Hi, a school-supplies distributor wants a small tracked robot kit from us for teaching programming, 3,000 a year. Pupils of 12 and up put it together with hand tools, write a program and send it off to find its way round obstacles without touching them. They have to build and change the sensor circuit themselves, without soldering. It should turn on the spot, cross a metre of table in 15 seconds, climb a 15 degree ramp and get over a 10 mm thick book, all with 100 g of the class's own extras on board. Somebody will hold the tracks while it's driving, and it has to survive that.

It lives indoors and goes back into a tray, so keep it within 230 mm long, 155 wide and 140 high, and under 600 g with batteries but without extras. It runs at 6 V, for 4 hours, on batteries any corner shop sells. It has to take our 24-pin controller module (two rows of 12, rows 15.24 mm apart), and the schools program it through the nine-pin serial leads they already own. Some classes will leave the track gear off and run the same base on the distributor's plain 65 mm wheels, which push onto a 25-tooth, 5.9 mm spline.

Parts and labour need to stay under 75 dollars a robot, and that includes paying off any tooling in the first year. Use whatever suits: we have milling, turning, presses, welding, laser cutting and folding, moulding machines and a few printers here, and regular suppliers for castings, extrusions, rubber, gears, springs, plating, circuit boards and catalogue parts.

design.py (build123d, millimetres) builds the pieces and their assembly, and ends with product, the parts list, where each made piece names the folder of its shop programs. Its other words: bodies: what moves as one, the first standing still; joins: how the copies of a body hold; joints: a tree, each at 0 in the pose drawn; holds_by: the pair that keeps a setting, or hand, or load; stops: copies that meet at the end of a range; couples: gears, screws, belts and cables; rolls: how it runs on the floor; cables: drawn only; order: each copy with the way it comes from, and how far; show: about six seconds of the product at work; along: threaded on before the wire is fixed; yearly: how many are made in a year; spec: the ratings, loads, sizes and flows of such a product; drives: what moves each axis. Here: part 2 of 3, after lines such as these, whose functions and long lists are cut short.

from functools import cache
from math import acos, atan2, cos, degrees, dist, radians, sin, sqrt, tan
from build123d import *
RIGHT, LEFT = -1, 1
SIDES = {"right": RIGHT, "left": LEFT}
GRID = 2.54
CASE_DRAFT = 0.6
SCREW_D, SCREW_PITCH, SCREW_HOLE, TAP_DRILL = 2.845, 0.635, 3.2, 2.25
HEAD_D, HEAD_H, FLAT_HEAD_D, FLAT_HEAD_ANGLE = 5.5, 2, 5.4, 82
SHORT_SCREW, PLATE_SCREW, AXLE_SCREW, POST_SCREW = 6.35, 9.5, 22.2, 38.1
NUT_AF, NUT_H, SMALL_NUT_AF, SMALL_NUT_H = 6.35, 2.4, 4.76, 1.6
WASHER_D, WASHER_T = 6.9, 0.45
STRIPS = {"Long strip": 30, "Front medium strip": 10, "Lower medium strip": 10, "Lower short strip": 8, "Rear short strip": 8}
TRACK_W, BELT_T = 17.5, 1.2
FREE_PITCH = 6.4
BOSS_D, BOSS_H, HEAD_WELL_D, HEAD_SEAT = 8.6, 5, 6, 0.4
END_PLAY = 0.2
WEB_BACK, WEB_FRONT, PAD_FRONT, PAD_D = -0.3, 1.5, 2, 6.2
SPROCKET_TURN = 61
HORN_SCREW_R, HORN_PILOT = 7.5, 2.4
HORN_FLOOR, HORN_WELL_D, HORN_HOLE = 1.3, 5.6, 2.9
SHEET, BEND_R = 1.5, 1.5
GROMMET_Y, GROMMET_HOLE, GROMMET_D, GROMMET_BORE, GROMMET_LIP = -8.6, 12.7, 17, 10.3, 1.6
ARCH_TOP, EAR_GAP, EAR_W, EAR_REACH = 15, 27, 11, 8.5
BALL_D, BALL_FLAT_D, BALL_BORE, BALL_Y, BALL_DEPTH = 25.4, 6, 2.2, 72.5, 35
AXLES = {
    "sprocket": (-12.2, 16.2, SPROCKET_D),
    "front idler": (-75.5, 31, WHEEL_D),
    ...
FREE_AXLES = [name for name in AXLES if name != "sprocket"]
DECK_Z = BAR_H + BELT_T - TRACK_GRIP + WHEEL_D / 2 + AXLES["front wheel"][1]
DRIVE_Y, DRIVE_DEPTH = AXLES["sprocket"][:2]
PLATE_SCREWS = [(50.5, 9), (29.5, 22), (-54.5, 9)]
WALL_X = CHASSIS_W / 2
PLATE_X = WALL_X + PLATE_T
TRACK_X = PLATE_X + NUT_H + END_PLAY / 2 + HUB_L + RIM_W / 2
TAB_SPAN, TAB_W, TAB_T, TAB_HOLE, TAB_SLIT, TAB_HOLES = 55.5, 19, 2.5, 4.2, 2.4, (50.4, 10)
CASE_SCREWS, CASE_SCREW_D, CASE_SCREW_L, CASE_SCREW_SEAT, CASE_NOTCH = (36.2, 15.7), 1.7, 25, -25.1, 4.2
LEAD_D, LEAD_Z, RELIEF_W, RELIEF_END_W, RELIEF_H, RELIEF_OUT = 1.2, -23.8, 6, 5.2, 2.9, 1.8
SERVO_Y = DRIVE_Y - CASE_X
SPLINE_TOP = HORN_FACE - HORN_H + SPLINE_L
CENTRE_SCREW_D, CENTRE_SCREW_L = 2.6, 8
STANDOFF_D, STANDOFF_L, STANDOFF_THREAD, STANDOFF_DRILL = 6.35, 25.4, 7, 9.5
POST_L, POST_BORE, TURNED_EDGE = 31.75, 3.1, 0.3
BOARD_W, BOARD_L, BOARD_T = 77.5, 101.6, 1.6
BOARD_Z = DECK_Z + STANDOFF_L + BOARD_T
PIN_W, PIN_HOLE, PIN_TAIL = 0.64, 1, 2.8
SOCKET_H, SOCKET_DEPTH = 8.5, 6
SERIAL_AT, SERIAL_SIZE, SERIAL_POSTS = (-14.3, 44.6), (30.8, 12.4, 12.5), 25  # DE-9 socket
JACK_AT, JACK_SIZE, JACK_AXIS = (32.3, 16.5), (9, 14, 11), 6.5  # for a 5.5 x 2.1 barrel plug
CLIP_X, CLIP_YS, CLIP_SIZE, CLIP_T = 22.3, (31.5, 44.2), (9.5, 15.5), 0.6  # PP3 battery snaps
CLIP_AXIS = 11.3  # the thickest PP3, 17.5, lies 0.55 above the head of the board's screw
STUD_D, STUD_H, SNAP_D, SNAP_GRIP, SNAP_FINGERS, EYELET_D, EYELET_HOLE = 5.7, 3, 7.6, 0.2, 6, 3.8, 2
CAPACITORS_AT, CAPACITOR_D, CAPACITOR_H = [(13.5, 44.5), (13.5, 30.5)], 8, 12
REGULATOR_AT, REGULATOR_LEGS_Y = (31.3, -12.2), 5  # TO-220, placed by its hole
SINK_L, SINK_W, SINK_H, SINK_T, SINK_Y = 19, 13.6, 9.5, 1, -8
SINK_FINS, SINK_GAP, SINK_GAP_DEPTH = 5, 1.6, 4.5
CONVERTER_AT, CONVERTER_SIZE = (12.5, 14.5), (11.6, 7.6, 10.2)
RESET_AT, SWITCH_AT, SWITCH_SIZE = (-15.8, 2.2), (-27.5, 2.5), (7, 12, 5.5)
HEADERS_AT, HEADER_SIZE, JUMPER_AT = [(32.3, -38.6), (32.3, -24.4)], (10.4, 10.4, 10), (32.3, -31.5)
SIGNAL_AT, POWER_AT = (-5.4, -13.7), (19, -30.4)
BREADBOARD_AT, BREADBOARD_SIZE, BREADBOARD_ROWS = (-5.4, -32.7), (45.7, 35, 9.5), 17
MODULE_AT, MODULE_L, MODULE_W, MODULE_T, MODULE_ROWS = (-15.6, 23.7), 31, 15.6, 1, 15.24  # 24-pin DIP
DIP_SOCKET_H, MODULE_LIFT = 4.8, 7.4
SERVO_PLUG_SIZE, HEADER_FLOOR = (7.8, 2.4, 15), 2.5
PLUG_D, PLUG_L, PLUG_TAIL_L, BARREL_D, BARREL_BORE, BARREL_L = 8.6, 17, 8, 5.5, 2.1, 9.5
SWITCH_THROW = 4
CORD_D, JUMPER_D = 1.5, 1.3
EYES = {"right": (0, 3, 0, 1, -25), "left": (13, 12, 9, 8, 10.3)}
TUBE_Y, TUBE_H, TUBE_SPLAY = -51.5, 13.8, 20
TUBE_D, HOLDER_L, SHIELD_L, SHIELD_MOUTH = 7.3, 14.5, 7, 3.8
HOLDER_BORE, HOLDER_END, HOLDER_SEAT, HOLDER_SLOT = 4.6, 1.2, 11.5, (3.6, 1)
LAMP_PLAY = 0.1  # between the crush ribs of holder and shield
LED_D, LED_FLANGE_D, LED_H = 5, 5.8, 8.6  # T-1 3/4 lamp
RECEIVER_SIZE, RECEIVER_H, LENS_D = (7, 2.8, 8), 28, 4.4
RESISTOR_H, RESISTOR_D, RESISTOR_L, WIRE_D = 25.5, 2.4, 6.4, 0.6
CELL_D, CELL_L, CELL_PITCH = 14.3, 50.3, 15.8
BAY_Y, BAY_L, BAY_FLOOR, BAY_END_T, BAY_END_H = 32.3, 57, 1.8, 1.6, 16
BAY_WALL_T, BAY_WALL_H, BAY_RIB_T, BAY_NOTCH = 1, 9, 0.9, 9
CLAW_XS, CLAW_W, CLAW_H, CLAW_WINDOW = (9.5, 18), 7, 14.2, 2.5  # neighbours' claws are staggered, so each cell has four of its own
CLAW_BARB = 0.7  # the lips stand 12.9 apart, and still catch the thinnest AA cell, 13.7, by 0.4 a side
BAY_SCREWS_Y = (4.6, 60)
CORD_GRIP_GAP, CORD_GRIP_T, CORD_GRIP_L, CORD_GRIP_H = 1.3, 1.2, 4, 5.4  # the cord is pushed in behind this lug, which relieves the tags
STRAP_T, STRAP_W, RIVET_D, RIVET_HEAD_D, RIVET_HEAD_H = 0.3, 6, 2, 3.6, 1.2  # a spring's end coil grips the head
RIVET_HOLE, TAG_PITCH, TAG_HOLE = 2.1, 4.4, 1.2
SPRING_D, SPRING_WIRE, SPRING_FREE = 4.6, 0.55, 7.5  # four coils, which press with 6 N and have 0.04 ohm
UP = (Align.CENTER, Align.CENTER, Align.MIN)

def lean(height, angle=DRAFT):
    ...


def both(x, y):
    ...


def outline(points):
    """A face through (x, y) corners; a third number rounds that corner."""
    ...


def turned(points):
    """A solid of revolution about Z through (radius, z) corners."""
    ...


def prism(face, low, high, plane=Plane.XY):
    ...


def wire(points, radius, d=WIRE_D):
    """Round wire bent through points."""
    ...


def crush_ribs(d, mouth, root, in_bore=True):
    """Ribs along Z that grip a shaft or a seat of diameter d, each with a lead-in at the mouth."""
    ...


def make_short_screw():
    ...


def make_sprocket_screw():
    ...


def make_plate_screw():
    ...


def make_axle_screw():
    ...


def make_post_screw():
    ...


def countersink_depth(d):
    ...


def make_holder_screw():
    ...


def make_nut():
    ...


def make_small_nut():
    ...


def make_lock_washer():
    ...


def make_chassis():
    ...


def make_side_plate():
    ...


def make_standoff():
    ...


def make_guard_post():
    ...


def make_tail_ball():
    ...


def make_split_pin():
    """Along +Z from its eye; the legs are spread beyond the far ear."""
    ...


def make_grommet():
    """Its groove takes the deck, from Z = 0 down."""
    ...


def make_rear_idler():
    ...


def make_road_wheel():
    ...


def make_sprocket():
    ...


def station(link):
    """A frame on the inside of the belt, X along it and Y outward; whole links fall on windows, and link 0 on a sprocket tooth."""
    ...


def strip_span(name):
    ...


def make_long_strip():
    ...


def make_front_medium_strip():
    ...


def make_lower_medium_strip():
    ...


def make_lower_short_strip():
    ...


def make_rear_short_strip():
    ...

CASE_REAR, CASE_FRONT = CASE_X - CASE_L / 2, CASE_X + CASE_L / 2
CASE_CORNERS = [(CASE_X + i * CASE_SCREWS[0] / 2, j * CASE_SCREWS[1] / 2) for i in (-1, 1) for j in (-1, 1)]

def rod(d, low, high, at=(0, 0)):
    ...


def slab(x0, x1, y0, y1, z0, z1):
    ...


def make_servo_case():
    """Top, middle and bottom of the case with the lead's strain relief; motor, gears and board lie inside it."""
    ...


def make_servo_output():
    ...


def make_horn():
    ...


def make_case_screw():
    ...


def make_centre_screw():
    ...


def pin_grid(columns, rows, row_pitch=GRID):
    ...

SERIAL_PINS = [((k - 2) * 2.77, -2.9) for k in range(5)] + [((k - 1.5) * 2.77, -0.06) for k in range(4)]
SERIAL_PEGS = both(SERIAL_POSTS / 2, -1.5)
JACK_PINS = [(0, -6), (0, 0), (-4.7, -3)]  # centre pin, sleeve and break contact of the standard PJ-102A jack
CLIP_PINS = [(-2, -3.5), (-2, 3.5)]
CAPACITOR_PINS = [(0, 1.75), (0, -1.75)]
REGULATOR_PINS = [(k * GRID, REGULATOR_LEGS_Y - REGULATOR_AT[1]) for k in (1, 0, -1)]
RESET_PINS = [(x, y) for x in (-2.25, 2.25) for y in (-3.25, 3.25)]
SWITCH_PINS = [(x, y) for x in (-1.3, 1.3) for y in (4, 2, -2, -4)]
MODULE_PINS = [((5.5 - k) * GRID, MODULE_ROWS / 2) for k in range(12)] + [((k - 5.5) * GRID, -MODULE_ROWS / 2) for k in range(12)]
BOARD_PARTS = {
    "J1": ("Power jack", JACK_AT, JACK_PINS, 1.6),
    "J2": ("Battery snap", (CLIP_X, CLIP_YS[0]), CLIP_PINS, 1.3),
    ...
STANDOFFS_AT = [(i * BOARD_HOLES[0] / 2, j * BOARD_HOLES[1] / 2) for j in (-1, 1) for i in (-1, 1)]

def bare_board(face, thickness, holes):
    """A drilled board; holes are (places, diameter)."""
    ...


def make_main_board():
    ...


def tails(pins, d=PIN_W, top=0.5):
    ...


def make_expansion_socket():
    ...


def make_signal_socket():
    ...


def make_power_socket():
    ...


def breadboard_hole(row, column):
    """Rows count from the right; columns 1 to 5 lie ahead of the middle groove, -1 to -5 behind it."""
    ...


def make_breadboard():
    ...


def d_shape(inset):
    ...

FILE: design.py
def make_serial_socket():
    width, length, height = SERIAL_SIZE
    face = length / 2
    insert = prism(d_shape(0.4), -face - 6.6, -face, Plane.XZ)
    with BuildPart() as socket:
        Box(width, length, height, align=UP)
        with Locations(*[(x, -3, 2.6) for x, _ in both(width / 2, 0)]):
            Box(12, length, height, align=UP, mode=Mode.SUBTRACT)
        add(insert)
        with BuildSketch(Plane.XZ.offset(-face - 6.6)):
            with Locations(*[(x, height / 2 + (1.42 if k < 5 else -1.42)) for k, (x, _) in enumerate(SERIAL_PINS)]):
                Circle(0.6)
        extrude(amount=5, mode=Mode.SUBTRACT)
        add([rod(SCREW_HOLE, 0, 3.2, peg) for peg in SERIAL_PEGS])
        add(tails(SERIAL_PINS) + tails(SERIAL_PEGS, SCREW_HOLE - 0.2))
    return socket.part


def make_serial_shell():
    width, length, height = SERIAL_SIZE
    flange = Plane.XZ.offset(-length / 2)
    collar, mouth = d_shape(0), d_shape(0.4)
    with BuildPart() as shell:
        with BuildSketch(flange), Locations((0, height / 2)):
            RectangleRounded(width, height, 1)
        extrude(amount=-0.6)
        add(prism(collar, -6.5, 0, flange))
        add(prism(mouth, -7, 0, flange), mode=Mode.SUBTRACT)
        with BuildSketch(flange.offset(-0.6)), Locations(*both(SERIAL_POSTS / 2, height / 2)):
            RegularPolygon(2.4, 6, major_radius=False)
            Circle(TAP_DRILL / 2, mode=Mode.SUBTRACT)
        extrude(amount=-4.8)
    return shell.part


def make_power_jack():
    width, length, height = JACK_SIZE
    mouth = Plane.XZ.offset(-length / 2)
    with BuildPart() as jack:
        with BuildSketch(mouth):
            with Locations((0, JACK_AXIS)):
                Circle(width / 2 - 0.3)
            Rectangle(width - 0.6, JACK_AXIS, align=(Align.CENTER, Align.MIN))
        extrude(amount=length)
        add(slab(-width / 2, width / 2, length / 2 - 3.5, length / 2, 0, height))
        with BuildSketch(mouth), Locations((0, JACK_AXIS)):
            Circle(BARREL_D / 2 + 0.4)
            Circle(BARREL_BORE / 2, mode=Mode.SUBTRACT)
        extrude(amount=BARREL_L - 1, mode=Mode.SUBTRACT)
        with Locations((-width / 2, JACK_PINS[2][1])):
            Box(0.8, 2.2, 4.5, align=UP)  # the break contact's tag
        add(tails(JACK_PINS, 1.2))
    return jack.part


def make_power_plug():
    """Along +Z from the shoulder behind its barrel."""
    r, end = PLUG_D / 2, PLUG_L + PLUG_TAIL_L
    ribs = [p for k in range(3) for z, rib in [(PLUG_L + k * PLUG_TAIL_L / 3, 3.4 - 0.3 * k)]
            for p in ((rib - 0.8, z), (rib - 0.8, z + 1), (rib, z + 1), (rib, z + PLUG_TAIL_L / 3))]
    profile = outline([(0, 0), (BARREL_BORE / 2, 0), (BARREL_BORE / 2, -BARREL_L), (BARREL_D / 2, -BARREL_L, 0.4), (BARREL_D / 2, 0), (r, 0, 0.8), (r - 0.4, PLUG_L, 0.8),
                       *ribs, (1.6, end), (1.6, end - 4), (0, end - 4)])
    with BuildPart() as plug:
        revolve(Plane.XZ * profile, Axis.Z)
    return plug.part


def battery_clip(contact, fingers=0):
    """A bracket with a contact of that half section riveted to it, facing +X."""
    width, height = CLIP_SIZE
    plate = outline([(-width / 2, 0), (width / 2, 0), (width / 2, height, 2), (-width / 2, height, 2)])
    gusset = outline([(0, 0), (-3, 0), (-3, 3), (-0.8, height - 3), (0, height - 3)])
    face = Plane((0, 0, CLIP_AXIS), x_dir=(0, 1, 0), z_dir=(1, 0, 0))
    with BuildPart() as clip:
        add(prism(plate, -CLIP_T, 0, Plane.YZ))
        add([prism(gusset, y - CLIP_T / 2, y + CLIP_T / 2, Plane.XZ) for _, y in CLIP_PINS])
        add([turned(contact).moved(face.location), rod(EYELET_D, -CLIP_T - 0.4, 0).moved(face.location)])
        add(rod(EYELET_HOLE, -STUD_H, STUD_H).moved(face.location), mode=Mode.SUBTRACT)
        if fingers:
            with BuildSketch(face.offset(CLIP_T)), PolarLocations(SNAP_D / 2, fingers):
                Rectangle(STUD_H, CLIP_T)
            extrude(amount=STUD_H, mode=Mode.SUBTRACT)
        add(tails(CLIP_PINS, 0.9))
    return clip.part


def make_battery_snap():
    """Its fingers close to less than the battery's stud."""
    r, lip = SNAP_D / 2, (STUD_D - SNAP_GRIP) / 2
    return battery_clip([(r - 0.4, 0), (r, 0), (r, 1.4), (lip + 0.4, 2.4), (lip + 0.7, STUD_H), (lip + 0.3, STUD_H), (lip, 2.4), (r - 0.4, 1.2)], SNAP_FINGERS)


def make_battery_stud():
    r = STUD_D / 2
    return battery_clip([(r - 0.7, 0), (r - 0.3, 0), (r - 0.3, 1), (r, 1.8), (r, STUD_H, 0.4), (r - 0.7, STUD_H)])


def make_capacitor():
    r = CAPACITOR_D / 2
    profile = outline([(0, 0), (r, 0, 0.4), (r, 1.4), (r - 0.4, 2), (r, 2.6), (r, CAPACITOR_H, 0.6), (r - 0.9, CAPACITOR_H), (r - 0.9, CAPACITOR_H - 0.3), (0, CAPACITOR_H - 0.3)])
    with BuildPart() as capacitor:
        revolve(Plane.XZ * profile, Axis.Z)
        with BuildSketch(Plane.XY.offset(CAPACITOR_H)):
            for turn in (45, -45):
                Rectangle(CAPACITOR_D - 2.6, 0.3, rotation=turn)  # the vent's score
        extrude(amount=-0.5, mode=Mode.SUBTRACT)
        add(tails(CAPACITOR_PINS))
    return capacitor.part


def make_converter():
    with BuildPart() as converter:
        Box(*CONVERTER_SIZE, align=UP)
        add(tails(pin_grid(3, 1)))
    return converter.part


REGULATOR_TAB = 1.3


def make_regulator():
    reach = REGULATOR_PINS[0][1]
    legs = [wire([(x, 12, SINK_T + 2.6), (x, reach, SINK_T + 2.6), (x, reach, -PIN_TAIL)], 1, 0.8) for x, _ in REGULATOR_PINS]
    with BuildPart() as regulator:
        add([slab(-5, 5, -2.8, 12.8, SINK_T, SINK_T + REGULATOR_TAB), slab(-5, 5, 3.9, 12.8, SINK_T, SINK_T + 4.5)])
        Hole(1.85)
        add(legs)
    return regulator.part


def sink_gaps():
    pitch = (SINK_L + SINK_GAP) / SINK_FINS
    return [(k - (SINK_FINS - 2) / 2) * pitch for k in range(SINK_FINS - 1)]


def make_heat_sink():
    half = SINK_W / 2
    side = [(half, SINK_H), (half, 0, 2 * SINK_T)], [(half - SINK_T, SINK_T, SINK_T), (half - SINK_T, SINK_H)]
    flipped = [[(-p[0], *p[1:]) for p in reversed(points)] for points in side]
    section = outline(side[0] + flipped[0] + flipped[1] + side[1])
    with BuildPart() as sink:
        add(prism(section, -SINK_L / 2, SINK_L / 2, Plane.XZ))
        with Locations(*[(0, y, SINK_H - SINK_GAP_DEPTH) for y in sink_gaps()]):
            Box(2 * SINK_W, SINK_GAP, SINK_H, align=UP, mode=Mode.SUBTRACT)
        with Locations((0, REGULATOR_AT[1] - SINK_Y)):
            Hole(SCREW_HOLE / 2)
    return sink.part


def lamp_body(z):
    r = LED_D / 2
    return turned([(0, z), (LED_FLANGE_D / 2, z), (LED_FLANGE_D / 2, z + 1), (r, z + 1), (r, z + LED_H, r - 0.1), (0, z + LED_H)])


def make_power_lamp():
    with BuildPart() as lamp:
        add(lamp_body(0))
        add(tails(pin_grid(1, 2)))
    return lamp.part


def make_reset_button():
    with BuildPart() as button:
        Box(6, 6, 3.6, align=UP)
        add(turned([(0, 3), (1.8, 3), (1.6, 7, 0.3), (0, 7)]))
        with Locations((0, 0, 3.6)), GridLocations(4.2, 4.2, 2, 2):
            Cylinder(0.5, 0.4, align=UP)
        add(tails(RESET_PINS, top=2))
    return button.part


KNOB = 2.2


def make_switch():
    width, length, height = SWITCH_SIZE
    with BuildPart() as switch:
        Box(width, length, height, align=UP)
        with Locations((0, 0, height - 2.6)):
            Box(4.1, SWITCH_THROW + 5, 2.1, align=UP, mode=Mode.SUBTRACT)
            Box(KNOB + 0.2, SWITCH_THROW + KNOB + 0.2, 3, align=UP, mode=Mode.SUBTRACT)
        with Locations((0, 0, 1)), GridLocations(width, 2.6, 2, 3):
            Box(0.8, 1.1, 1.8, align=UP, mode=Mode.SUBTRACT)
        add(tails(SWITCH_PINS))
    return switch.part


def make_switch_slider():
    with BuildPart() as slider:
        with Locations((0, 0, SWITCH_SIZE[2] - 2.55)):
            Box(4, 5, 2, align=UP)
            Box(KNOB, KNOB, 5.5, align=UP)
    return slider.part


def make_servo_header():
    width, length, height = HEADER_SIZE
    with BuildPart() as header:
        Box(width, length, height, align=UP)
        with Locations((0, 0, HEADER_FLOOR)):
            Box(width - 2, length - 2.4, height, align=UP, mode=Mode.SUBTRACT)
        with Locations((0, 0, height - 1.2)):
            Box(width, 3.6, 2, align=UP, mode=Mode.SUBTRACT)
        add([rod(PIN_W, 0, HEADER_FLOOR, pin) for pin in pin_grid(3, 2)], mode=Mode.SUBTRACT)
    return header.part


def make_header_pin():
    with BuildPart() as pin:
        with Locations((0, 0, -PIN_TAIL)):
            Cylinder(PIN_W / 2, PIN_TAIL + HEADER_FLOOR + 6, align=UP)
        chamfer(pin.edges().filter_by(GeomType.CIRCLE), 0.15)
    return pin.part


def make_servo_plug():
    height = SERVO_PLUG_SIZE[2]
    with BuildPart() as plug:
        Box(*SERVO_PLUG_SIZE, align=UP)
        chamfer(plug.edges().filter_by(Axis.Z).group_by(Axis.Y)[0], 0.5)
        add([rod(PIN_W, 0, 6.5, pin) for pin in pin_grid(3, 1)], mode=Mode.SUBTRACT)
        add([rod(LEAD_D + 0.3, height - 4, height, pin) for pin in pin_grid(3, 1)], mode=Mode.SUBTRACT)
    return plug.part


def make_supply_jumper():
    with BuildPart() as jumper:
        Box(3 * GRID, GRID, HEADER_FLOOR, align=UP)
        add(slab(-1.5 * GRID + 0.1, GRID / 2 - 0.1, -1.2, 1.2, HEADER_FLOOR, HEADER_FLOOR + 6.2))
        add(tails(pin_grid(3, 1), top=HEADER_FLOOR + 6))
    return jumper.part


def make_module_socket():
    with BuildPart() as socket:
        with BuildSketch():
            Rectangle(12 * GRID, MODULE_ROWS + GRID)
            with GridLocations(14, 1, 2, 1):
                Rectangle(11.5, MODULE_ROWS - 4, mode=Mode.SUBTRACT)
        extrude(amount=DIP_SOCKET_H)
        with Locations((0, 0, DIP_SOCKET_H - 1.6)):
            Box(13 * GRID, MODULE_ROWS - 4, 2, align=UP, mode=Mode.SUBTRACT)
        add([rod(WIRE_D, 1, DIP_SOCKET_H, pin) for pin in MODULE_PINS], mode=Mode.SUBTRACT)
        add(tails(MODULE_PINS))
    return socket.part


def make_module_board():
    return bare_board(Face.make_rect(MODULE_L, MODULE_W), MODULE_T, [])


def make_module_lead():
    """A pin with a clip round the module's edge, which lies toward +Y."""
    edge, under, over = (MODULE_W - MODULE_ROWS) / 2, MODULE_LIFT, MODULE_LIFT + MODULE_T
    clip = outline([(edge - 1.5, under - 0.3), (edge + 0.3, under - 0.3), (edge + 0.3, over + 0.3), (edge - 1.5, over + 0.3), (edge - 1.5, over), (edge, over),
                    (edge, under), (edge - 1.5, under)])
    with BuildPart() as lead:
        add([rod(WIRE_D, 1.4, DIP_SOCKET_H), rod(0.9, DIP_SOCKET_H, under - 0.2), prism(clip, -0.6, 0.6, Plane.YZ)])
    return lead.part


# ---------------------------------------------------------------- infrared eyes, from the middle of the board's top

LEAD_FOOT = BREADBOARD_SIZE[2] - SOCKET_DEPTH


def hole_at(row, column):
    x, y = breadboard_hole(row, column)
    return BREADBOARD_AT[0] + x, BREADBOARD_AT[1] + y


def tube_place(side):
    splay = radians(SIDES[side] * TUBE_SPLAY)
    return Plane((EYES[side][4], TUBE_Y, TUBE_H), x_dir=(cos(splay), sin(splay), 0), z_dir=(sin(splay), -cos(splay), 0)).location


def make_lamp_holder():
    r, seat = TUBE_D / 2, (LED_FLANGE_D + LAMP_PLAY) / 2
    profile = outline([(0, 0), (r - lean(HOLDER_L, CASE_DRAFT), 0, 0.4), (r, HOLDER_L), (seat + 0.05, HOLDER_L), (seat, HOLDER_SEAT),
                       (HOLDER_BORE / 2 + lean(HOLDER_SEAT, CASE_DRAFT), HOLDER_SEAT), (HOLDER_BORE / 2, HOLDER_END), (0, HOLDER_END)])
    with BuildPart() as holder:
        revolve(Plane.XZ * profile, Axis.Z)
        with BuildSketch():
            SlotOverall(*HOLDER_SLOT)
        extrude(amount=HOLDER_END, mode=Mode.SUBTRACT)
        add(crush_ribs(LED_FLANGE_D, HOLDER_L - 0.3, HOLDER_SEAT - 0.1))
    return holder.part


def make_lamp_shield():
    r, bore, end = TUBE_D / 2, (LED_D + LAMP_PLAY) / 2, SHIELD_L - 0.9
    profile = outline([(bore + 0.2, 0), (r, 0), (r - lean(SHIELD_L, CASE_DRAFT), SHIELD_L, 0.4), (SHIELD_MOUTH / 2, SHIELD_L), (SHIELD_MOUTH / 2, end),
                       (bore - lean(end, CASE_DRAFT), end), (bore, 0.2)])
    with BuildPart() as shield:
        revolve(Plane.XZ * profile, Axis.Z)
        add(crush_ribs(LED_D, 0.3, end + 0.1))
    return shield.part


def emitter(side):
    """The lamp in its tube's place, with its leads bent down to the ground row and the anode row."""
    place, (first_row, anode_row) = tube_place(side), EYES[side][:2]
    leads = []
    for across, row in zip((-GRID / 2, GRID / 2), sorted((first_row + 1, anode_row))):
        x, y = hole_at(row, 5)
        leads.append(wire([(place * Pos(across, 0, HOLDER_SEAT + 0.5)).position, (place * Pos(across, 0, -1.4)).position,
                           (x, y, BREADBOARD_SIZE[2] + 1.5), (x, y, LEAD_FOOT)], 0.8))
    with BuildPart() as lamp:
        add(lamp_body(HOLDER_SEAT).moved(place))
        add(leads)
    return lamp.part


def make_right_emitter():
    return emitter("right")


def make_left_emitter():
    return emitter("left")


def make_receiver():
    width, depth, height = RECEIVER_SIZE
    leg = make_receiver_leg()
    with BuildPart() as receiver:
        with Locations((0, 0, RECEIVER_H)):
            Box(width, depth, height)
        chamfer(receiver.edges().filter_by(Axis.Y).group_by(Axis.Z)[-1], 0.8)
        with Locations(Location((0, -depth / 2, RECEIVER_H + 1.2), (90, 0, 0))):
            add(turned([(0, 0), (LENS_D / 2, 0), (LENS_D / 2, 2.3, 2.1), (0, 2.3)]))
        with Locations(*pin_grid(3, 1)):
            add(leg, mode=Mode.SUBTRACT)
    return receiver.part


def make_receiver_leg():
    with BuildPart() as leg:
        add([rod(WIRE_D, LEAD_FOOT, RECEIVER_H - 2), slab(-0.6, 0.6, -0.4, 0.4, RECEIVER_H - 2, RECEIVER_H)])
    return leg.part


def resistor_ends(side, kind):
    """From a line of the signal socket to a row of the breadboard; kind 0 feeds the receiver's output, 1 the emitter."""
    return (SIGNAL_AT[0] + pin_grid(16, 1)[EYES[side][2 + kind]][0], SIGNAL_AT[1]), hole_at(EYES[side][kind], 1)


def resistor_place(side, kind):
    a, b = (Vector(*end, RESISTOR_H) for end in resistor_ends(side, kind))
    return Plane((a + b) / 2, x_dir=(0, 0, 1), z_dir=b - a).location


def make_resistor():
    r, half = RESISTOR_D / 2, RESISTOR_L / 2
    side = [(WIRE_D / 2, half), (r, half - 0.3, 0.5), (r, half - 1.7), (r - 0.2, half - 2.1)]
    profile = outline(side + [(p[0], -p[1], *p[2:]) for p in reversed(side)])
    with BuildPart() as resistor:
        revolve(Plane.XZ * profile, Axis.Z)
    return resistor.part


def resistor_leads(side, kind):
    a, b = (Vector(*end) for end in resistor_ends(side, kind))
    inward, knee, top = (b - a).normalized() * 3.5, Vector(0, 0, RESISTOR_H - 10), Vector(0, 0, RESISTOR_H)
    foot = Vector(0, 0, LEAD_FOOT)
    return wire([a + foot, a + knee, a + inward + top, b - inward + top, b + knee, b + foot], 4.5)


def make_right_signal_leads():
    return resistor_leads("right", 0)


def make_right_lamp_leads():
    return resistor_leads("right", 1)


def make_left_signal_leads():
    return resistor_leads("left", 0)


def make_left_lamp_leads():
    return resistor_leads("left", 1)


# ---------------------------------------------------------------- battery holder; Z points down from the underside of the deck

CELL_YS = [(k - 1.5) * CELL_PITCH for k in range(4)]
CELL_Z = BAY_FLOOR + CELL_D / 2
CLAW_LIP = (CELL_Z + 3.2, CELL_Z + 3.5)
BAY_INSIDE = 2 * CELL_PITCH - BAY_RIB_T / 2
BAY_X, BAY_HALF = BAY_L / 2 + BAY_END_T, BAY_INSIDE + BAY_WALL_T
SPRING_L = BAY_L - CELL_L - RIVET_HEAD_H
# Each claw's X, its wall, the face of that wall, and the way to its cell
CLAWS = [(end * CLAW_XS[k % 2], k + (way > 0), y + way * (CELL_PITCH - BAY_RIB_T) / 2, -way) for k, y in enumerate(CELL_YS) for way in (-1, 1) for end in (-1, 1)]


def drafted_wall(low, high, height):
    """The section of a wall that stands on the floor between two faces and thins toward its top."""
    thin = lean(height - BAY_FLOOR, CASE_DRAFT)
    return outline([(low, 0), (high, 0), (high, BAY_FLOOR), (high - thin, height), (low + thin, height), (low, BAY_FLOOR)])


def make_battery_holder():
    walls = [(-BAY_HALF, -BAY_INSIDE), *[(y - BAY_RIB_T / 2, y + BAY_RIB_T / 2) for y in (-CELL_PITCH, 0, CELL_PITCH)], (BAY_INSIDE, BAY_HALF)]
    ends = [prism(drafted_wall(*sorted((way * BAY_L / 2, way * BAY_X)), BAY_END_H), -BAY_HALF, BAY_HALF, Plane.XZ) for way in (-1, 1)]
    taper = prism(drafted_wall(-BAY_HALF, BAY_HALF, BAY_END_H), -BAY_X, BAY_X, Plane.YZ)
    reach = (CELL_PITCH - BAY_RIB_T - CELL_D) / 2 + CLAW_BARB
    barb = [(-0.2, BAY_FLOOR), (0, BAY_FLOOR), (lean(CELL_D / 2 + 1.6, CASE_DRAFT), CELL_Z + 1.6), (reach, CLAW_LIP[0]), (reach, CLAW_LIP[1]), (-0.2, CLAW_H)]
    jaw = BAY_X + CORD_GRIP_GAP
    cord_grip = outline([(BAY_X, 0), (jaw + CORD_GRIP_T, 0), (jaw + CORD_GRIP_T - lean(CORD_GRIP_H), CORD_GRIP_H), (jaw + 0.3, CORD_GRIP_H),
                         (jaw + lean(CORD_GRIP_H, CASE_DRAFT), CORD_GRIP_H - 0.5), (jaw, BAY_FLOOR), (BAY_X, BAY_FLOOR)])
    with BuildPart() as holder:
        Box(2 * BAY_X, 2 * BAY_HALF, BAY_FLOOR, align=UP)
        add([end & taper for end in ends])
        add([prism(drafted_wall(*wall, BAY_WALL_H), -BAY_L / 2 - 0.5, BAY_L / 2 + 0.5, Plane.YZ) for wall in walls])
        add(prism(cord_grip, CELL_PITCH - CORD_GRIP_L / 2, CELL_PITCH + CORD_GRIP_L / 2, Plane.XZ))
        add([prism(drafted_wall(*walls[k], CLAW_H), x - CLAW_W / 2, x + CLAW_W / 2, Plane.YZ) for x, k, _, _ in CLAWS])
        add([prism(outline([(y + way * out, z) for out, z in barb]), x - CLAW_W / 2, x + CLAW_W / 2, Plane.YZ) for x, _, y, way in CLAWS])
        add([slab(x - CLAW_W / 2, x + CLAW_W / 2, y, y + way * CLAW_WINDOW, 0, BAY_FLOOR) for x, _, y, way in CLAWS], mode=Mode.SUBTRACT)
        notch = outline([(-BAY_NOTCH / 2 + 0.5, BAY_FLOOR), (BAY_NOTCH / 2 - 0.5, BAY_FLOOR), (BAY_NOTCH / 2, BAY_END_H), (-BAY_NOTCH / 2, BAY_END_H)])
        add(prism(notch, -BAY_HALF, BAY_HALF, Plane.XZ), mode=Mode.SUBTRACT)
        with Locations(*[(0, y - BAY_Y, BAY_FLOOR) for y in BAY_SCREWS_Y]):
            CounterSinkHole(SCREW_HOLE / 2, FLAT_HEAD_D / 2, counter_sink_angle=FLAT_HEAD_ANGLE)
        with BuildSketch(Plane.YZ), Locations(*[(y, CELL_Z) for y in CELL_YS]):
            Circle(RIVET_HOLE / 2)
        extrude(amount=BAY_X, both=True, mode=Mode.SUBTRACT)
    return holder.part


def make_cell_strap():
    with BuildPart() as strap:
        with BuildSketch():
            SlotCenterToCenter(CELL_PITCH, STRAP_W)
            with GridLocations(CELL_PITCH, 1, 2, 1):
                Circle(RIVET_HOLE / 2, mode=Mode.SUBTRACT)
        extrude(amount=STRAP_T)
    return strap.part


def make_solder_tag():
    with BuildPart() as tag:
        with BuildSketch():
            SlotCenterToCenter(TAG_PITCH, STRAP_W)
            with Locations((-TAG_PITCH / 2, 0)):
                Circle(RIVET_HOLE / 2, mode=Mode.SUBTRACT)
            with Locations((TAG_PITCH / 2, 0)):
                Circle(TAG_HOLE / 2, mode=Mode.SUBTRACT)
        extrude(amount=STRAP_T)
    return tag.part


def make_rivet():
    """The flat head stands inside the holder, and the tail is set to a dome over the strap."""
    grip, r, dome = BAY_END_T + STRAP_T, RIVET_HEAD_D / 2, 0.75 * RIVET_D
    with BuildPart() as rivet:
        with BuildSketch(Plane.XZ):
            with BuildLine():
                Polyline((0, -grip - RIVET_D / 2), (0, RIVET_HEAD_H), (r - 0.2, RIVET_HEAD_H), (r, RIVET_HEAD_H - 0.2), (r, 0), (RIVET_D / 2, 0), (RIVET_D / 2, -grip), (dome, -grip))
                TangentArc((0, -grip - RIVET_D / 2), (dome, -grip), tangent=(1, 0))
            make_face()
        revolve(axis=Axis.Z)
    return rivet.part


def make_contact_spring():
    with BuildPart() as spring:
        Cylinder(SPRING_D / 2, SPRING_L, align=UP)
        Hole(SPRING_D / 2 - SPRING_WIRE)
    return spring.part


def make_cell():
    with BuildPart() as cell:
        Cylinder(CELL_D / 2, CELL_L - 1.2, align=UP)
        chamfer(cell.edges().filter_by(GeomType.CIRCLE), 0.4)
        Cylinder(2.55, CELL_L, align=UP)
    return cell.part


# ---------------------------------------------------------------- places; of each pair the right copy comes first

def outboard(side, out, y, depth, turn=0):
    """X forward, Z outward from the robot's side."""
    return Plane((side * out, y, DECK_Z - depth), x_dir=(0, -1, 0), z_dir=(side, 0, 0)).location * Rot(0, 0, -side * turn)


def sideways(x):
    return Plane.YZ.offset(x).location * Pos(0, DECK_Z)


def servo(side):
    return outboard(side, WALL_X, DRIVE_Y, DRIVE_DEPTH)


def on_sprocket(side, z, turn=0):
    return outboard(side, TRACK_X + z, DRIVE_Y, DRIVE_DEPTH, SPROCKET_TURN + turn)


def on_axle(side, name, out, turn=0):
    return outboard(side, out, *AXLES[name][:2], turn)


def on_board(x, y, z=0):
    return Pos(x, y, BOARD_Z + z)


def soldered(reference):
    return on_board(*BOARD_PARTS[reference][1])


def cell_end(k, x):
    """On the line of cell k, with Z from its minus end to its plus end; x is measured that way from the holder's middle."""
    way = 1 if k % 2 else -1
    return BAY * Plane((way * x, CELL_YS[k], CELL_Z), x_dir=(0, 1, 0), z_dir=(way, 0, 0)).location


def on_bay_end(way, y, z=CELL_Z, along=(0, 1, 0)):
    return BAY * Plane((way * BAY_X, y, z), x_dir=along, z_dir=(way, 0, 0)).location


BOTH = (RIGHT, LEFT)
FLIP = Rot(180, 0, 0)
BAY = Pos(0, BAY_Y, DECK_Z - SHEET) * Rot(0, 180, 0)
BALL = Plane((0, BALL_Y, DECK_Z - BALL_DEPTH), x_dir=(0, 1, 0), z_dir=(1, 0, 0)).location
SERVO_SCREWS = [(SERVO_Y + i * TAB_HOLES[0] / 2, DRIVE_DEPTH + j * TAB_HOLES[1] / 2) for i in (-1, 1) for j in (-1, 1)]
STRAPS = [(-1, -CELL_PITCH), (1, 0), (-1, CELL_PITCH)]
PLUG_Y = JACK_AT[1] + JACK_SIZE[1] / 2 + 1
SERVO_PLUGS = [(HEADERS_AT[0][0], HEADERS_AT[0][1] + way * GRID / 2) for way in (-1, 1)]
IDLER_TURN = 175
KINDS = [(side, kind) for side in SIDES for kind in (0, 1)]

if __name__ == "__main__":
    nut, plate_screw, short_screw, washer = make_nut(), make_plate_screw(), make_short_screw(), make_lock_washer()
    plate, standoff, post, idler, wheel = make_side_plate(), make_standoff(), make_guard_post(), make_rear_idler(), make_road_wheel()
    long_strip, front_medium, lower_medium = make_long_strip(), make_front_medium_strip(), make_lower_medium_strip()
    lower_short, rear_short = make_lower_short_strip(), make_rear_short_strip()
    sprocket, disc, case, output = make_sprocket(), make_horn(), make_servo_case(), make_servo_output()
    capacitor, header, header_pin, servo_plug, module_lead = make_capacitor(), make_servo_header(), make_header_pin(), make_servo_plug(), make_module_lead()
    holder, shield, receiver, leg, resistor = make_lamp_holder(), make_lamp_shield(), make_receiver(), make_receiver_leg(), make_resistor()
    strap, tag, rivet, spring, cell, holder_screw = make_cell_strap(), make_solder_tag(), make_rivet(), make_contact_spring(), make_cell(), make_holder_screw()
    assembly = Compound(children=[
        Pos(0, 0, DECK_Z) * make_chassis(),  # Chassis-1
        Pos(0, GROMMET_Y, DECK_Z) * make_grommet(),  # Grommet-1
        *[Pos(*at, DECK_Z) * standoff for at in STANDOFFS_AT],  # Standoff
        *[Pos(*at, DECK_Z - SHEET) * FLIP * short_screw for at in STANDOFFS_AT],  # Short screw
        BALL * make_tail_ball(),  # Tail ball-1
        BALL * Pos(0, 0, -EAR_GAP / 2 - SHEET) * make_split_pin(),  # Split pin-1

        *[servo(s) * case for s in BOTH],  # Servo case
        *[servo(s) * Rot(0, 0, -s * SPROCKET_TURN) * output for s in BOTH],  # Servo output
        *[servo(s) * Pos(*at, CASE_SCREW_SEAT) * FLIP * make_case_screw() for s in BOTH for at in CASE_CORNERS],  # Case screw
        *[outboard(s, WALL_X + TAB_T, *at) * plate_screw for s in BOTH for at in SERVO_SCREWS],  # Plate screw
        *[outboard(s, WALL_X - SHEET - NUT_H, *at, 30) * nut for s in BOTH for at in SERVO_SCREWS],  # Nut

        *[on_sprocket(s, WEB_BACK) * disc for s in BOTH],  # Horn
        *[on_sprocket(s, 0) * sprocket for s in BOTH],  # Sprocket
        *[on_sprocket(s, PAD_FRONT, 90 * k) * Pos(HORN_SCREW_R, 0) * make_sprocket_screw() for s in BOTH for k in range(4)],  # Sprocket screw
        *[servo(s) * Pos(0, 0, SPLINE_TOP + HORN_FLOOR) * make_centre_screw() for s in BOTH],  # Centre screw

        *[sideways(x) * plate for x in (-PLATE_X, WALL_X)],  # Side plate
        *[outboard(s, PLATE_X, *at) * plate_screw for s in BOTH for at in PLATE_SCREWS],  # Plate screw
        *[outboard(s, WALL_X - SHEET - NUT_H, *at, 30) * nut for s in BOTH for at in PLATE_SCREWS],  # Nut
        *[on_axle(s, name, TRACK_X) * wheel for s in BOTH for name in FREE_AXLES[:3]],  # Road wheel
        *[on_axle(s, "rear idler", TRACK_X, IDLER_TURN) * idler for s in BOTH],  # Rear idler
        *[on_axle(s, name, TRACK_X + HEAD_SEAT + END_PLAY / 2) * make_axle_screw() for s in BOTH for name in FREE_AXLES],  # Axle screw
        *[on_axle(s, name, PLATE_X) * nut for s in BOTH for name in FREE_AXLES],  # Nut
        *[on_axle(s, name, WALL_X - WASHER_T) * washer for s in BOTH for name in FREE_AXLES],  # Lock washer
        *[on_axle(s, name, WALL_X - WASHER_T - NUT_H) * nut for s in BOTH for name in FREE_AXLES],  # Nut
        *[sideways(s * TRACK_X) * long_strip for s in BOTH],  # Long strip
        *[sideways(s * TRACK_X) * front_medium for s in BOTH],  # Front medium strip
        *[sideways(s * TRACK_X) * lower_medium for s in BOTH],  # Lower medium strip
        *[sideways(s * TRACK_X) * lower_short for s in BOTH],  # Lower short strip
        *[sideways(s * TRACK_X) * rear_short for s in BOTH],  # Rear short strip

        BAY * make_battery_holder(),  # Battery holder-1
        *[on_bay_end(*at) * strap for at in STRAPS],  # Cell strap
        *[on_bay_end(1, CELL_YS[k], CELL_Z + TAG_PITCH / 2, (0, 0, 1)) * tag for k in (0, 3)],  # Solder tag
        *[cell_end(k, 0) * Rot(turn, 0, 0) * Pos(0, 0, -BAY_L / 2) * rivet for k in range(4) for turn in (0, 180)],  # Rivet
        *[cell_end(k, -BAY_L / 2) * spring for k in range(4)],  # Contact spring
        *[cell_end(k, SPRING_L - BAY_L / 2) * cell for k in range(4)],  # Cell
        *[Pos(0, y, DECK_Z - SHEET - BAY_FLOOR) * FLIP * holder_screw for y in BAY_SCREWS_Y],  # Holder screw
        *[Pos(0, y, DECK_Z) * nut for y in BAY_SCREWS_Y],  # Nut

        on_board(0, 0, -BOARD_T) * make_main_board(),  # Main board-1
        *[on_board(*at) * post for at in STANDOFFS_AT[:2]],  # Guard post
        *[on_board(*at, POST_L) * make_post_screw() for at in STANDOFFS_AT[:2]],  # Post screw
        *[on_board(*at) * short_screw for at in STANDOFFS_AT[2:]],  # Short screw
        soldered("J1") * make_power_jack(),  # Power jack-1
        on_board(JACK_AT[0], PLUG_Y, JACK_AXIS) * Rot(-90, 0, 0) * make_power_plug(),  # Power plug-1
        soldered("J2") * make_battery_snap(),  # Battery snap-1
        soldered("J3") * make_battery_stud(),  # Battery stud-1
        soldered("J4") * make_serial_socket(),  # Serial socket-1
        soldered("J4") * make_serial_shell(),  # Serial shell-1
        soldered("J5") * make_module_socket(),  # Module socket-1
        soldered("X1") * make_expansion_socket(),  # Expansion socket-1
        soldered("X2") * make_signal_socket(),  # Signal socket-1
        soldered("X3") * make_power_socket(),  # Power socket-1
        *[soldered(reference) * header for reference in ("X4", "X5")],  # Servo header
        *[soldered(reference) * Pos(*at) * header_pin for reference in ("X4", "X5") for at in pin_grid(3, 2)],  # Header pin
        *[on_board(*at, HEADER_FLOOR) * servo_plug for at in SERVO_PLUGS],  # Servo plug
        soldered("J6") * make_supply_jumper(),  # Supply jumper-1
        *[soldered(reference) * capacitor for reference in ("C1", "C2")],  # Capacitor
        on_board(REGULATOR_AT[0], SINK_Y) * make_heat_sink(),  # Heat sink-1
        soldered("U1") * make_regulator(),  # Regulator-1
        soldered("U2") * make_converter(),  # Converter-1
        on_board(*REGULATOR_AT, SINK_T + REGULATOR_TAB) * short_screw,  # Short screw-7
        on_board(*REGULATOR_AT, -BOARD_T - SMALL_NUT_H) * make_small_nut(),  # Small nut-1
        soldered("D1") * make_power_lamp(),  # Power lamp-1
        soldered("SW1") * make_switch(),  # Switch-1
        soldered("SW1") * Pos(0, -SWITCH_THROW / 2) * make_switch_slider(),  # Switch slider-1
        soldered("SW2") * make_reset_button(),  # Reset button-1
        on_board(*MODULE_AT, MODULE_LIFT) * make_module_board(),  # Module board-1
        *[on_board(*MODULE_AT) * Pos(x, y) * Rot(0, 0, 0 if y > 0 else 180) * module_lead for x, y in MODULE_PINS],  # Module lead

        on_board(*BREADBOARD_AT) * make_breadboard(),  # Breadboard-1
        on_board(0, 0) * make_right_emitter(),  # Right emitter-1
        on_board(0, 0) * make_left_emitter(),  # Left emitter-1
        *[on_board(0, 0) * tube_place(side) * holder for side in SIDES],  # Lamp holder
        *[on_board(0, 0) * tube_place(side) * Pos(0, 0, HOLDER_L) * shield for side in SIDES],  # Lamp shield
        *[on_board(*hole_at(EYES[side][0] + 1, 3)) * receiver for side in SIDES],  # Receiver
        *[on_board(*hole_at(EYES[side][0] + k, 3)) * leg for side in SIDES for k in range(3)],  # Receiver leg
        *[on_board(0, 0) * resistor_place(side, 0) * resistor for side in SIDES],  # Signal resistor
        *[on_board(0, 0) * resistor_place(side, 1) * resistor for side in SIDES],  # Lamp resistor
        on_board(0, 0) * make_right_signal_leads(),  # Right signal leads-1
        on_board(0, 0) * make_right_lamp_leads(),  # Right lamp leads-1
        on_board(0, 0) * make_left_signal_leads(),  # Left signal leads-1
        on_board(0, 0) * make_left_lamp_leads(),  # Left lamp leads-1
    ])


# ---------------------------------------------------------------- the product

ORANGE, BLACK, ZINC, TIN = "#f4661b plastic", "black plastic", "zinc steel", "stainless steel"
ABOVE, BELOW = [0, 0, 1], [0, 0, -1]
SERVO_NUTS, PLATE_NUTS, OUTER_NUTS, INNER_NUTS, HOLDER_NUTS = 0, 8, 14, 22, 30  # copies that come before each set
SERVO = "standard continuous-rotation servo, 6 V, 60 rpm, 0.29 N m and 0.96 A stalled, 25T spline, with neutral trimmer and lead"
BATTERY_HOLDER = f"battery holder 4 x AA with lead, nickel-plated contacts and steel springs {SPRING_FREE} long when free, 0.2 ohm"


def made(name, material, finish, **more):
    return {name: {"folder": name.lower().replace(" ", "_"), "material": material, "finish": finish, **more}}


def bought(name, what, finish, grams=None, material=None, **more):
    known = {"grams": grams, "material": material}
    return {name: {"bought": what, "finish": finish, **{key: value for key, value in known.items() if value}, **more}}

def thread(male, start, end, pitch=SCREW_PITCH):
    return {"male": male, "d": SCREW_D, "pitch": pitch, "from": [0, 0, start], "to": [0, 0, end]}


def unc_screw(name, what, length, start=0, pitch=SCREW_PITCH):
    return bought(name, what, ZINC, material="steel", threads=[thread(True, start, -length, pitch)])


def copies(piece, count, skip=0):
    return [f"{piece}-{skip + k + 1}" for k in range(count)]


def put(what, way, travel):
    return {"put": [what] if isinstance(what, str) else what, "from": way, "travel": travel}


def from_below(what, side):
    return {"put": what, "path": [[-7 * side, 0, 0], [0, 0, -50]]}


def group(name, steps, way, travel):
    return [{"group": name, "steps": steps}, put(f"@{name}", way, travel)]


def wheel_copy(n, axle):
    return f"Rear idler-{n}" if axle == "rear idler" else f"Road wheel-{3 * n - 2 + FREE_AXLES.index(axle)}"


def servo_steps(side, n):
    out = [side, 0, 0]
    return [put([f"Servo case-{n}", f"Servo output-{n}", *copies("Case screw", 4, 4 * n - 4)], out, 32), put(copies("Plate screw", 4, 4 * n - 4), out, 12),
            from_below(copies("Nut", 4, SERVO_NUTS + 4 * n - 4), side)]


def side_steps(name, side, n):
    out, inward = [side, 0, 0], [-side, 0, 0]
    steps = [put(f"Side plate-{n}", out, 20), put(copies("Plate screw", 3, 5 + 3 * n), out, 12), from_below(copies("Nut", 3, PLATE_NUTS + 3 * n - 3), side)]
    steps += group(f"{name} sprocket", [{"put": [f"Horn-{n}"]}, put(f"Sprocket-{n}", out, 10), put(copies("Sprocket screw", 4, 4 * n - 4), out, 10)], out, 10)
    steps += [put(f"Centre screw-{n}", out, 14)]
    for k, axle in enumerate(FREE_AXLES, 4 * n - 3):
        steps += group(f"{name} {axle}", [{"put": [wheel_copy(n, axle)]}, put(f"Axle screw-{k}", out, 28), put(f"Nut-{OUTER_NUTS + k}", inward, 8)], out, 10)
    steps += [put(copies("Lock washer", 4, 4 * n - 4), inward, 6), put(copies("Nut", 4, INNER_NUTS + 4 * n - 4), inward, 6)]
    return steps


def track_steps(name, n):
    """Each strip's eye is pushed over the last one's hook from outside, and the loop is then stretched over the wheels."""
    first, *others = STRIPS
    steps = [{"put": [f"{first}-{n}"]}]
    for strip in others:
        outward = Plane(station(strip_span(strip)[0])).y_dir
        steps.append(put(f"{strip}-{n}", [0, outward.X, outward.Y], 8))
    return [{"group": f"{name} track", "steps": steps}, {"put": [f"@{name} track"], "in_place": "wound"}]  # stretched on whole


def battery_steps():
    holder = ["Battery holder-1", *copies("Cell strap", 3), *copies("Solder tag", 2), *copies("Rivet", 8), *copies("Contact spring", 4)]
    return [put(holder, BELOW, 45), put(copies("Holder screw", 2), BELOW, 20), put(copies("Nut", 2, HOLDER_NUTS), ABOVE, 8)]


SOLDERED = ["Power jack-1", "Battery snap-1", "Battery stud-1", "Module socket-1", "Expansion socket-1", "Signal socket-1", "Power socket-1",
            "Supply jumper-1", "Capacitor-1", "Capacitor-2", "Converter-1", "Power lamp-1", "Reset button-1"]
LEADS = {(side, kind): f"{side.title()} {('signal', 'lamp')[kind]} leads-1" for side, kind in KINDS}


def board_steps():
    steps = [{"put": ["Main board-1"]}, put("Heat sink-1", ABOVE, 5), put("Regulator-1", ABOVE, 14), put("Short screw-7", ABOVE, 16), put("Small nut-1", BELOW, 6),
             put(["Serial socket-1", "Serial shell-1"], ABOVE, 6), put(["Switch-1", "Switch slider-1"], ABOVE, 6), put(SOLDERED, ABOVE, 16),
             *[put([f"Servo header-{n}", *copies("Header pin", 6, 6 * n - 6)], ABOVE, 16) for n in (1, 2)], put("Breadboard-1", ABOVE, 12)]
    module = [{"put": ["Module board-1"]}, put(copies("Module lead", 12), [0, 1, 0], 4), put(copies("Module lead", 12, 12), [0, -1, 0], 4)]
    return [*group("main board", steps, ABOVE, 10), put(copies("Guard post", 2), ABOVE, 15), put(copies("Post screw", 2), ABOVE, 40),
            put(copies("Short screw", 2, 4), ABOVE, 16), *group("module", module, ABOVE, 12),
            *[put(plug, ABOVE, 12) for plug in copies("Servo plug", 2)]]


def eye_steps(side, n):
    ahead, lamp = list(Plane(tube_place(side)).z_dir), f"{side.title()} emitter-1"
    # The holder is threaded on while the leads are still straight, and they are bent behind it
    tube = [{"put": [lamp]}, {"put": [f"Lamp holder-{n}"], "along": lamp}, put(f"Lamp shield-{n}", ahead, 8)]
    return [*group(f"{side} emitter", tube, ABOVE, 10), put([f"Receiver-{n}", *copies("Receiver leg", 3, 3 * n - 3)], ABOVE, 10),
            put([f"Signal resistor-{n}", LEADS[side, 0]], ABOVE, 10), put([f"Lamp resistor-{n}", LEADS[side, 1]], ABOVE, 10)]


def cable(d, finish, points, start, end):
    ways = [start, *[(Vector(b) - Vector(a)) for a, b in zip(points, points[2:])], end]
    return {"d": d, "finish": finish, "through": [["frame", list(Vector(p)), list(Vector(way).normalized())] for p, way in zip(points, ways)]}


def servo_lead(side, n):
    """Three cores from the servo's strain relief, through a slack loop and the grommet, round the main board's left edge to the plug."""
    loop = {RIGHT: [(-14.5, 2.4, 19), (-9, -2, 24), (-3, -9, 31), (-2.5, -19, 33), (-2.5, -24.5, 24), (-2.5, -17, 12)],
            LEFT: [(14.5, 2.4, 19), (9, -2, 22), (4, -12, 28), (3, -29, 31), (3, -41, 18), (3, -34, 8), (3, -19, 10)]}[side]
    plug_x, plug_y = SERVO_PLUGS[n - 1]
    edge_y, lane_y = -27 + 5 * (n - 1), GROMMET_Y - 2.5 + 2 * (n - 1)
    cores = []
    for k, finish in ((-1, "white plastic"), (0, "red plastic"), (1, "black plastic")):
        shift = k * LEAD_D
        way_out = [(CASE_REAR + x, shift, LEAD_Z) for x in (2.5, -RELIEF_OUT, -RELIEF_OUT - 0.8)]
        inside = [(servo(side) * Pos(*p)).position for p in way_out]
        slack = [(x + shift, y, DECK_Z - depth) for x, y, depth in loop]
        rise = [(shift, lane_y, DECK_Z - 4), (shift, lane_y, DECK_Z + 4), (14, lane_y - 4 + shift, DECK_Z + 13), (33, edge_y + shift, DECK_Z + 17),
                (BOARD_W / 2 + 3, edge_y + shift, BOARD_Z), (BOARD_W / 2 + 1 + shift, edge_y - 2, BOARD_Z + 16), (plug_x + 2 + shift, plug_y + 6, BOARD_Z + 24 - n),
                (plug_x + k * GRID, plug_y, BOARD_Z + HEADER_FLOOR + SERVO_PLUG_SIZE[2] - 1)]
        cores.append(cable(LEAD_D, finish, inside + slack + rise, (0, 1, 0), BELOW))
    return cores


def battery_lead():
    """Twin cord from the holder's two tags through its grip, over the right servo, through the grommet, back under the board and up to the barrel plug."""
    cores = []
    for k, way in ((0, -1), (3, 1)):
        tag, shift = on_bay_end(1, CELL_YS[k], CELL_Z + TAG_PITCH).position, way * CORD_D / 2
        to_grip = {0: [(2.4, 13, 13.6), (3.2, 24, 12), (3, 28, 7.5), (1.8, 25, 4.2)], 3: [(2.3, 51.5, 13.6), (2.3, 44, 10.5), (1.2, 36, 6), (0.8, 27, 5.6)]}[k]
        in_grip = [(CORD_GRIP_GAP / 2, BAY_Y - CELL_PITCH + end * CORD_GRIP_L / 2, SHEET + BAY_FLOOR + CORD_D + shift) for end in (1, -1)]
        side_run = [(-BAY_X - out, y, DECK_Z - depth) for out, y, depth in [*to_grip, *in_grip, (2 + shift, 1, 3.6)]]
        under = [(-25, -5 - shift, DECK_Z - 3.8), (-14, -5.5 - shift, DECK_Z - 4.2), (-5, -5.8 - shift, DECK_Z - 8.5)]
        above = [(shift, GROMMET_Y + 2.8, DECK_Z - 4), (shift, GROMMET_Y + 3, DECK_Z + 3), (4 + shift, 4, DECK_Z + 10.5), (8 + shift, 20, DECK_Z + 8),
                 (12 + shift, 38, DECK_Z + 3.5), (16 + shift, 54, DECK_Z + 6), (22 + shift, 62, DECK_Z + 18), (29 + shift, 57, BOARD_Z + 3),
                 (JACK_AT[0] + shift, PLUG_Y + PLUG_L + PLUG_TAIL_L - 1, BOARD_Z + JACK_AXIS)]
        cores.append(cable(CORD_D, "black rubber", [tag, *side_run, *under, *above], (-1, 0, 0), (0, -1, 0)))
    return cores


def jumper(finish, pin, row, height):
    """From a pin of the power socket to a row of the breadboard."""
    a = Vector(POWER_AT[0], POWER_AT[1] + BOARD_PARTS["X3"][2][pin - 1][1], BOARD_Z + SOCKET_H)
    b = Vector(*hole_at(row, 2), BOARD_Z + BREADBOARD_SIZE[2])
    along = Vector(b.X - a.X, b.Y - a.Y).normalized()
    bow = max(0, 12 - (b - a).length / 2)
    knee = Vector(0, 0, (height - SOCKET_H) * 0.6)
    inward = along * ((b - a).length / 8 - bow / 3)
    crown = Vector((a.X + b.X) / 2, (a.Y + b.Y) / 2, BOARD_Z + height)
    return cable(JUMPER_D, finish, [a, a + knee + inward, crown, b + knee - inward, b], ABOVE, BELOW)


PAIRS = [(name, side, n) for n, (name, side) in enumerate(SIDES.items(), 1)]
TRACK_COUPLES = [("rear idler", "sprocket", "Long strip"), ("front idler", "sprocket", "Long strip"),
                 ("front wheel", "front idler", "Front medium strip"), ("rear wheel", "front wheel", "Lower medium strip")]

product = {
    "name": "Tracked classroom robot",
    "yearly": 3000,
    "pieces": {
        **made("Chassis", "aluminium 5052-H32", "aluminium"),
        **made("Side plate", "aluminium 5052-H32", "aluminium"),
        **made("Standoff", "aluminium 6061-T6", "aluminium",
               threads=[thread(False, 0, STANDOFF_THREAD), thread(False, STANDOFF_L, STANDOFF_L - STANDOFF_THREAD)]),
        **made("Guard post", "aluminium 6061-T6", "aluminium"),
        **made("Tail ball", "HDPE", "#dcdedd plastic"),
        **made("Sprocket", "ABS", ORANGE),
        **made("Rear idler", "ABS", ORANGE),
        **made("Road wheel", "ABS", ORANGE),
        **made("Horn", "PA6", BLACK),
        **made("Main board", "FR4", "green"),
        **made("Module board", "FR4", "green"),
        **made("Heat sink", "aluminium 1050-H14", "black anodised"),
        **made("Lamp holder", "PA6", BLACK),
        **made("Lamp shield", "PA6", BLACK),
        **unc_screw("Short screw", "pan head screw 4-40 x 1/4, cross recess", SHORT_SCREW),
        **unc_screw("Sprocket screw", "pan head screw 4-40 x 1/4, cross recess, forming its own thread", SHORT_SCREW, pitch=-SCREW_PITCH),
        **unc_screw("Plate screw", "pan head screw 4-40 x 3/8, cross recess", PLATE_SCREW),
        **bought("Axle screw", "socket cap screw 4-40 x 7/8, hardened alloy steel, yield above 900 MPa", "blackened steel", material="steel",
                 threads=[thread(True, 0, -AXLE_SCREW)]),
        **unc_screw("Post screw", "pan head screw 4-40 x 1-1/2, cross recess", POST_SCREW),
        **unc_screw("Holder screw", "countersunk screw 4-40 x 3/8, cross recess", PLATE_SCREW, -countersink_depth(SCREW_D)),
        **bought("Nut", "hex nut 4-40", ZINC, material="steel", threads=[thread(False, 0, NUT_H)]),
        **bought("Small nut", "hex nut 4-40, small pattern", ZINC, material="steel", threads=[thread(False, 0, SMALL_NUT_H)]),
        **bought("Lock washer", "internal tooth lock washer no. 4", ZINC, material="spring steel"),
        **bought("Split pin", "split pin 1.6 x 40", ZINC, material="steel", set=True),
        **bought("Grommet", "rubber grommet 13/32 for a 1/2 hole", "black rubber", material="rubber"),
        **{key: value for name, links in STRIPS.items()
           for key, value in bought(name, f"flat strip of a hobby track set, {links} links of {FREE_PITCH} pitch, {TRACK_W} wide", "black rubber", material="TPE").items()},
        **bought("Servo case", SERVO, BLACK, 40, "PA6"),
        **bought("Servo output", SERVO, "#f1eee4 plastic", 0.9, "PA6-GF30"),
        **bought("Case screw", SERVO, ZINC, 0.4, "steel"),
        **bought("Centre screw", f"TAPPING {CENTRE_SCREW_D}x{CENTRE_SCREW_L}", "blackened steel"),
        **bought("Battery holder", BATTERY_HOLDER, BLACK, material="PP"),
        **bought("Cell strap", BATTERY_HOLDER, "nickel", material="steel"),
        **bought("Solder tag", BATTERY_HOLDER, "nickel", material="steel"),
        **bought("Rivet", BATTERY_HOLDER, "nickel", material="brass"),
        **bought("Contact spring", BATTERY_HOLDER, "nickel", 0.15, "spring steel"),
        **bought("Cell", "CELL AA", "#26262a paint", 23, "steel"),
        **bought("Power jack", "barrel jack 5.5 x 2.1, 2.5 A", BLACK, 1.5),
        **bought("Power plug", "moulded barrel plug 5.5 x 2.1, 2.5 A", BLACK, 3),
        **bought("Battery snap", "PP3 board contact, female", "nickel", 0.9, "steel"),
        **bought("Battery stud", "PP3 board contact, male", "nickel", 0.9, "steel"),
        **bought("Serial socket", "DE-9 right-angle socket", BLACK, 5),
        **bought("Serial shell", "DE-9 right-angle socket", "nickel", 3, "steel"),
        **bought("Module socket", "DIP-24 socket", BLACK, 2),
        **bought("Module lead", "edge clip lead", TIN, 0.03, "phosphor bronze"),
        **bought("Expansion socket", "pin socket 2 x 10", BLACK, 1.6),
        **bought("Signal socket", "pin socket 1 x 16", BLACK, 1.3),
        **bought("Power socket", "pin socket 1 x 13", BLACK, 1),
        **bought("Servo header", "shrouded pin header 2 x 3, 3 A", BLACK, 0.7),
        **bought("Header pin", "shrouded pin header 2 x 3, 3 A", TIN, 0.03, "brass"),
        **bought("Servo plug", "servo plug, 3 ways, 3 A", BLACK, 0.5),  # plus is in the middle, so it does no harm turned round
        **bought("Supply jumper", "pin header 1 x 3 with shunt, 3 A", BLACK, 0.3),
        **bought("Capacitor", "electrolytic capacitor 470 uF 16 V", "#1c1f26 plastic", 1),
        **bought("Regulator", "low-dropout regulator 5 V 1 A, TO-220", BLACK, 2),
        **bought("Converter", "step-up converter, 3 pins, 6 V 50 mA out, 2 to 12 V in", BLACK, 2),
        **bought("Power lamp", "green light-emitting diode 5 mm, 2 V 10 mA", "#7fd23c plastic", 0.3),
        **bought("Switch", "slide switch, 2 poles, 3 detented positions, 3 A", "nickel", 1.2, "steel"),
        **bought("Switch slider", "slide switch, 2 poles, 3 detented positions, 3 A", BLACK, 0.1),
        **bought("Reset button", "tactile button 6 x 6", BLACK, 0.3),
        **bought("Breadboard", "solderless breadboard, 170 points, self-adhesive", "white plastic", 13),
        **bought("Right emitter", "infrared light-emitting diode 5 mm, 940 nm", "#c9d3dc plastic", 0.3),
        **bought("Left emitter", "infrared light-emitting diode 5 mm, 940 nm", "#c9d3dc plastic", 0.3),
        **bought("Receiver", "infrared receiver 38 kHz, 5 V", BLACK, 0.3),
        **bought("Receiver leg", "infrared receiver 38 kHz, 5 V", TIN, 0.06, "steel"),
        **bought("Signal resistor", "resistor 220 ohm 0.25 W", "#d2a878 paint", 0.1),
        **bought("Lamp resistor", "resistor 1 kilohm 0.25 W", "#d2a878 paint", 0.1),
        **{key: value for (side, kind), copy in LEADS.items()
           for key, value in bought(copy[:-2], ("resistor 220 ohm 0.25 W", "resistor 1 kilohm 0.25 W")[kind], TIN, 0.15, "copper").items()},
    },
    "bodies": {
        "frame": ["Chassis-1"],
        "tail ball": ["Tail ball-1"],
        "power switch": ["Switch slider-1"],
        **{f"{name} sprocket": [f"{piece}-{n}" for piece in ("Servo output", "Horn", "Sprocket", "Centre screw")] + copies("Sprocket screw", 4, 4 * n - 4) for name, _, n in PAIRS},
        **{f"{name} {axle}": [wheel_copy(n, axle)] for name, _, n in PAIRS for axle in FREE_AXLES},
    },
    "joins": [
        ["Grommet-1", "Chassis-1", "snap"],
        *[[f"{a}-{n}", f"{b}-{n}", "snap"] for n in (1, 2) for a, b in zip(STRIPS, [*STRIPS][1:] + [*STRIPS][:1])],
        *[[cell_copy, "Battery holder-1", "snap"] for cell_copy in copies("Cell", 4)],
        *[[part, "Main board-1", "solder"] for part in (*SOLDERED, *copies("Header pin", 12), "Regulator-1", "Serial socket-1", "Switch-1")],
        ["Breadboard-1", "Main board-1", "glue"],
        *[[pin, f"Servo header-{n}", "press"] for n in (1, 2) for pin in copies("Header pin", 6, 6 * n - 6)],
        *[[f"{piece}-{n}", f"{name.title()} emitter-1", "press"] for name, _, n in PAIRS for piece in ("Lamp holder", "Lamp shield")],
        *[[lead, "Module board-1", "solder"] for lead in copies("Module lead", 24)],
        # The plugs and leads below are gripped by their sockets' spring contacts, and come out by hand
        ["Power plug-1", "Power jack-1", "press"],
        *[[f"Servo plug-{n}", f"Header pin-{n + 2 * k}", "press"] for n in (1, 2) for k in range(3)],
        *[[lead, "Module socket-1", "press"] for lead in copies("Module lead", 24)],
        *[[part, "Breadboard-1", "press"] for part in ("Right emitter-1", "Left emitter-1", *copies("Receiver leg", 6), *LEADS.values())],
        *[[part, "Signal socket-1", "press"] for part in LEADS.values()],
    ],
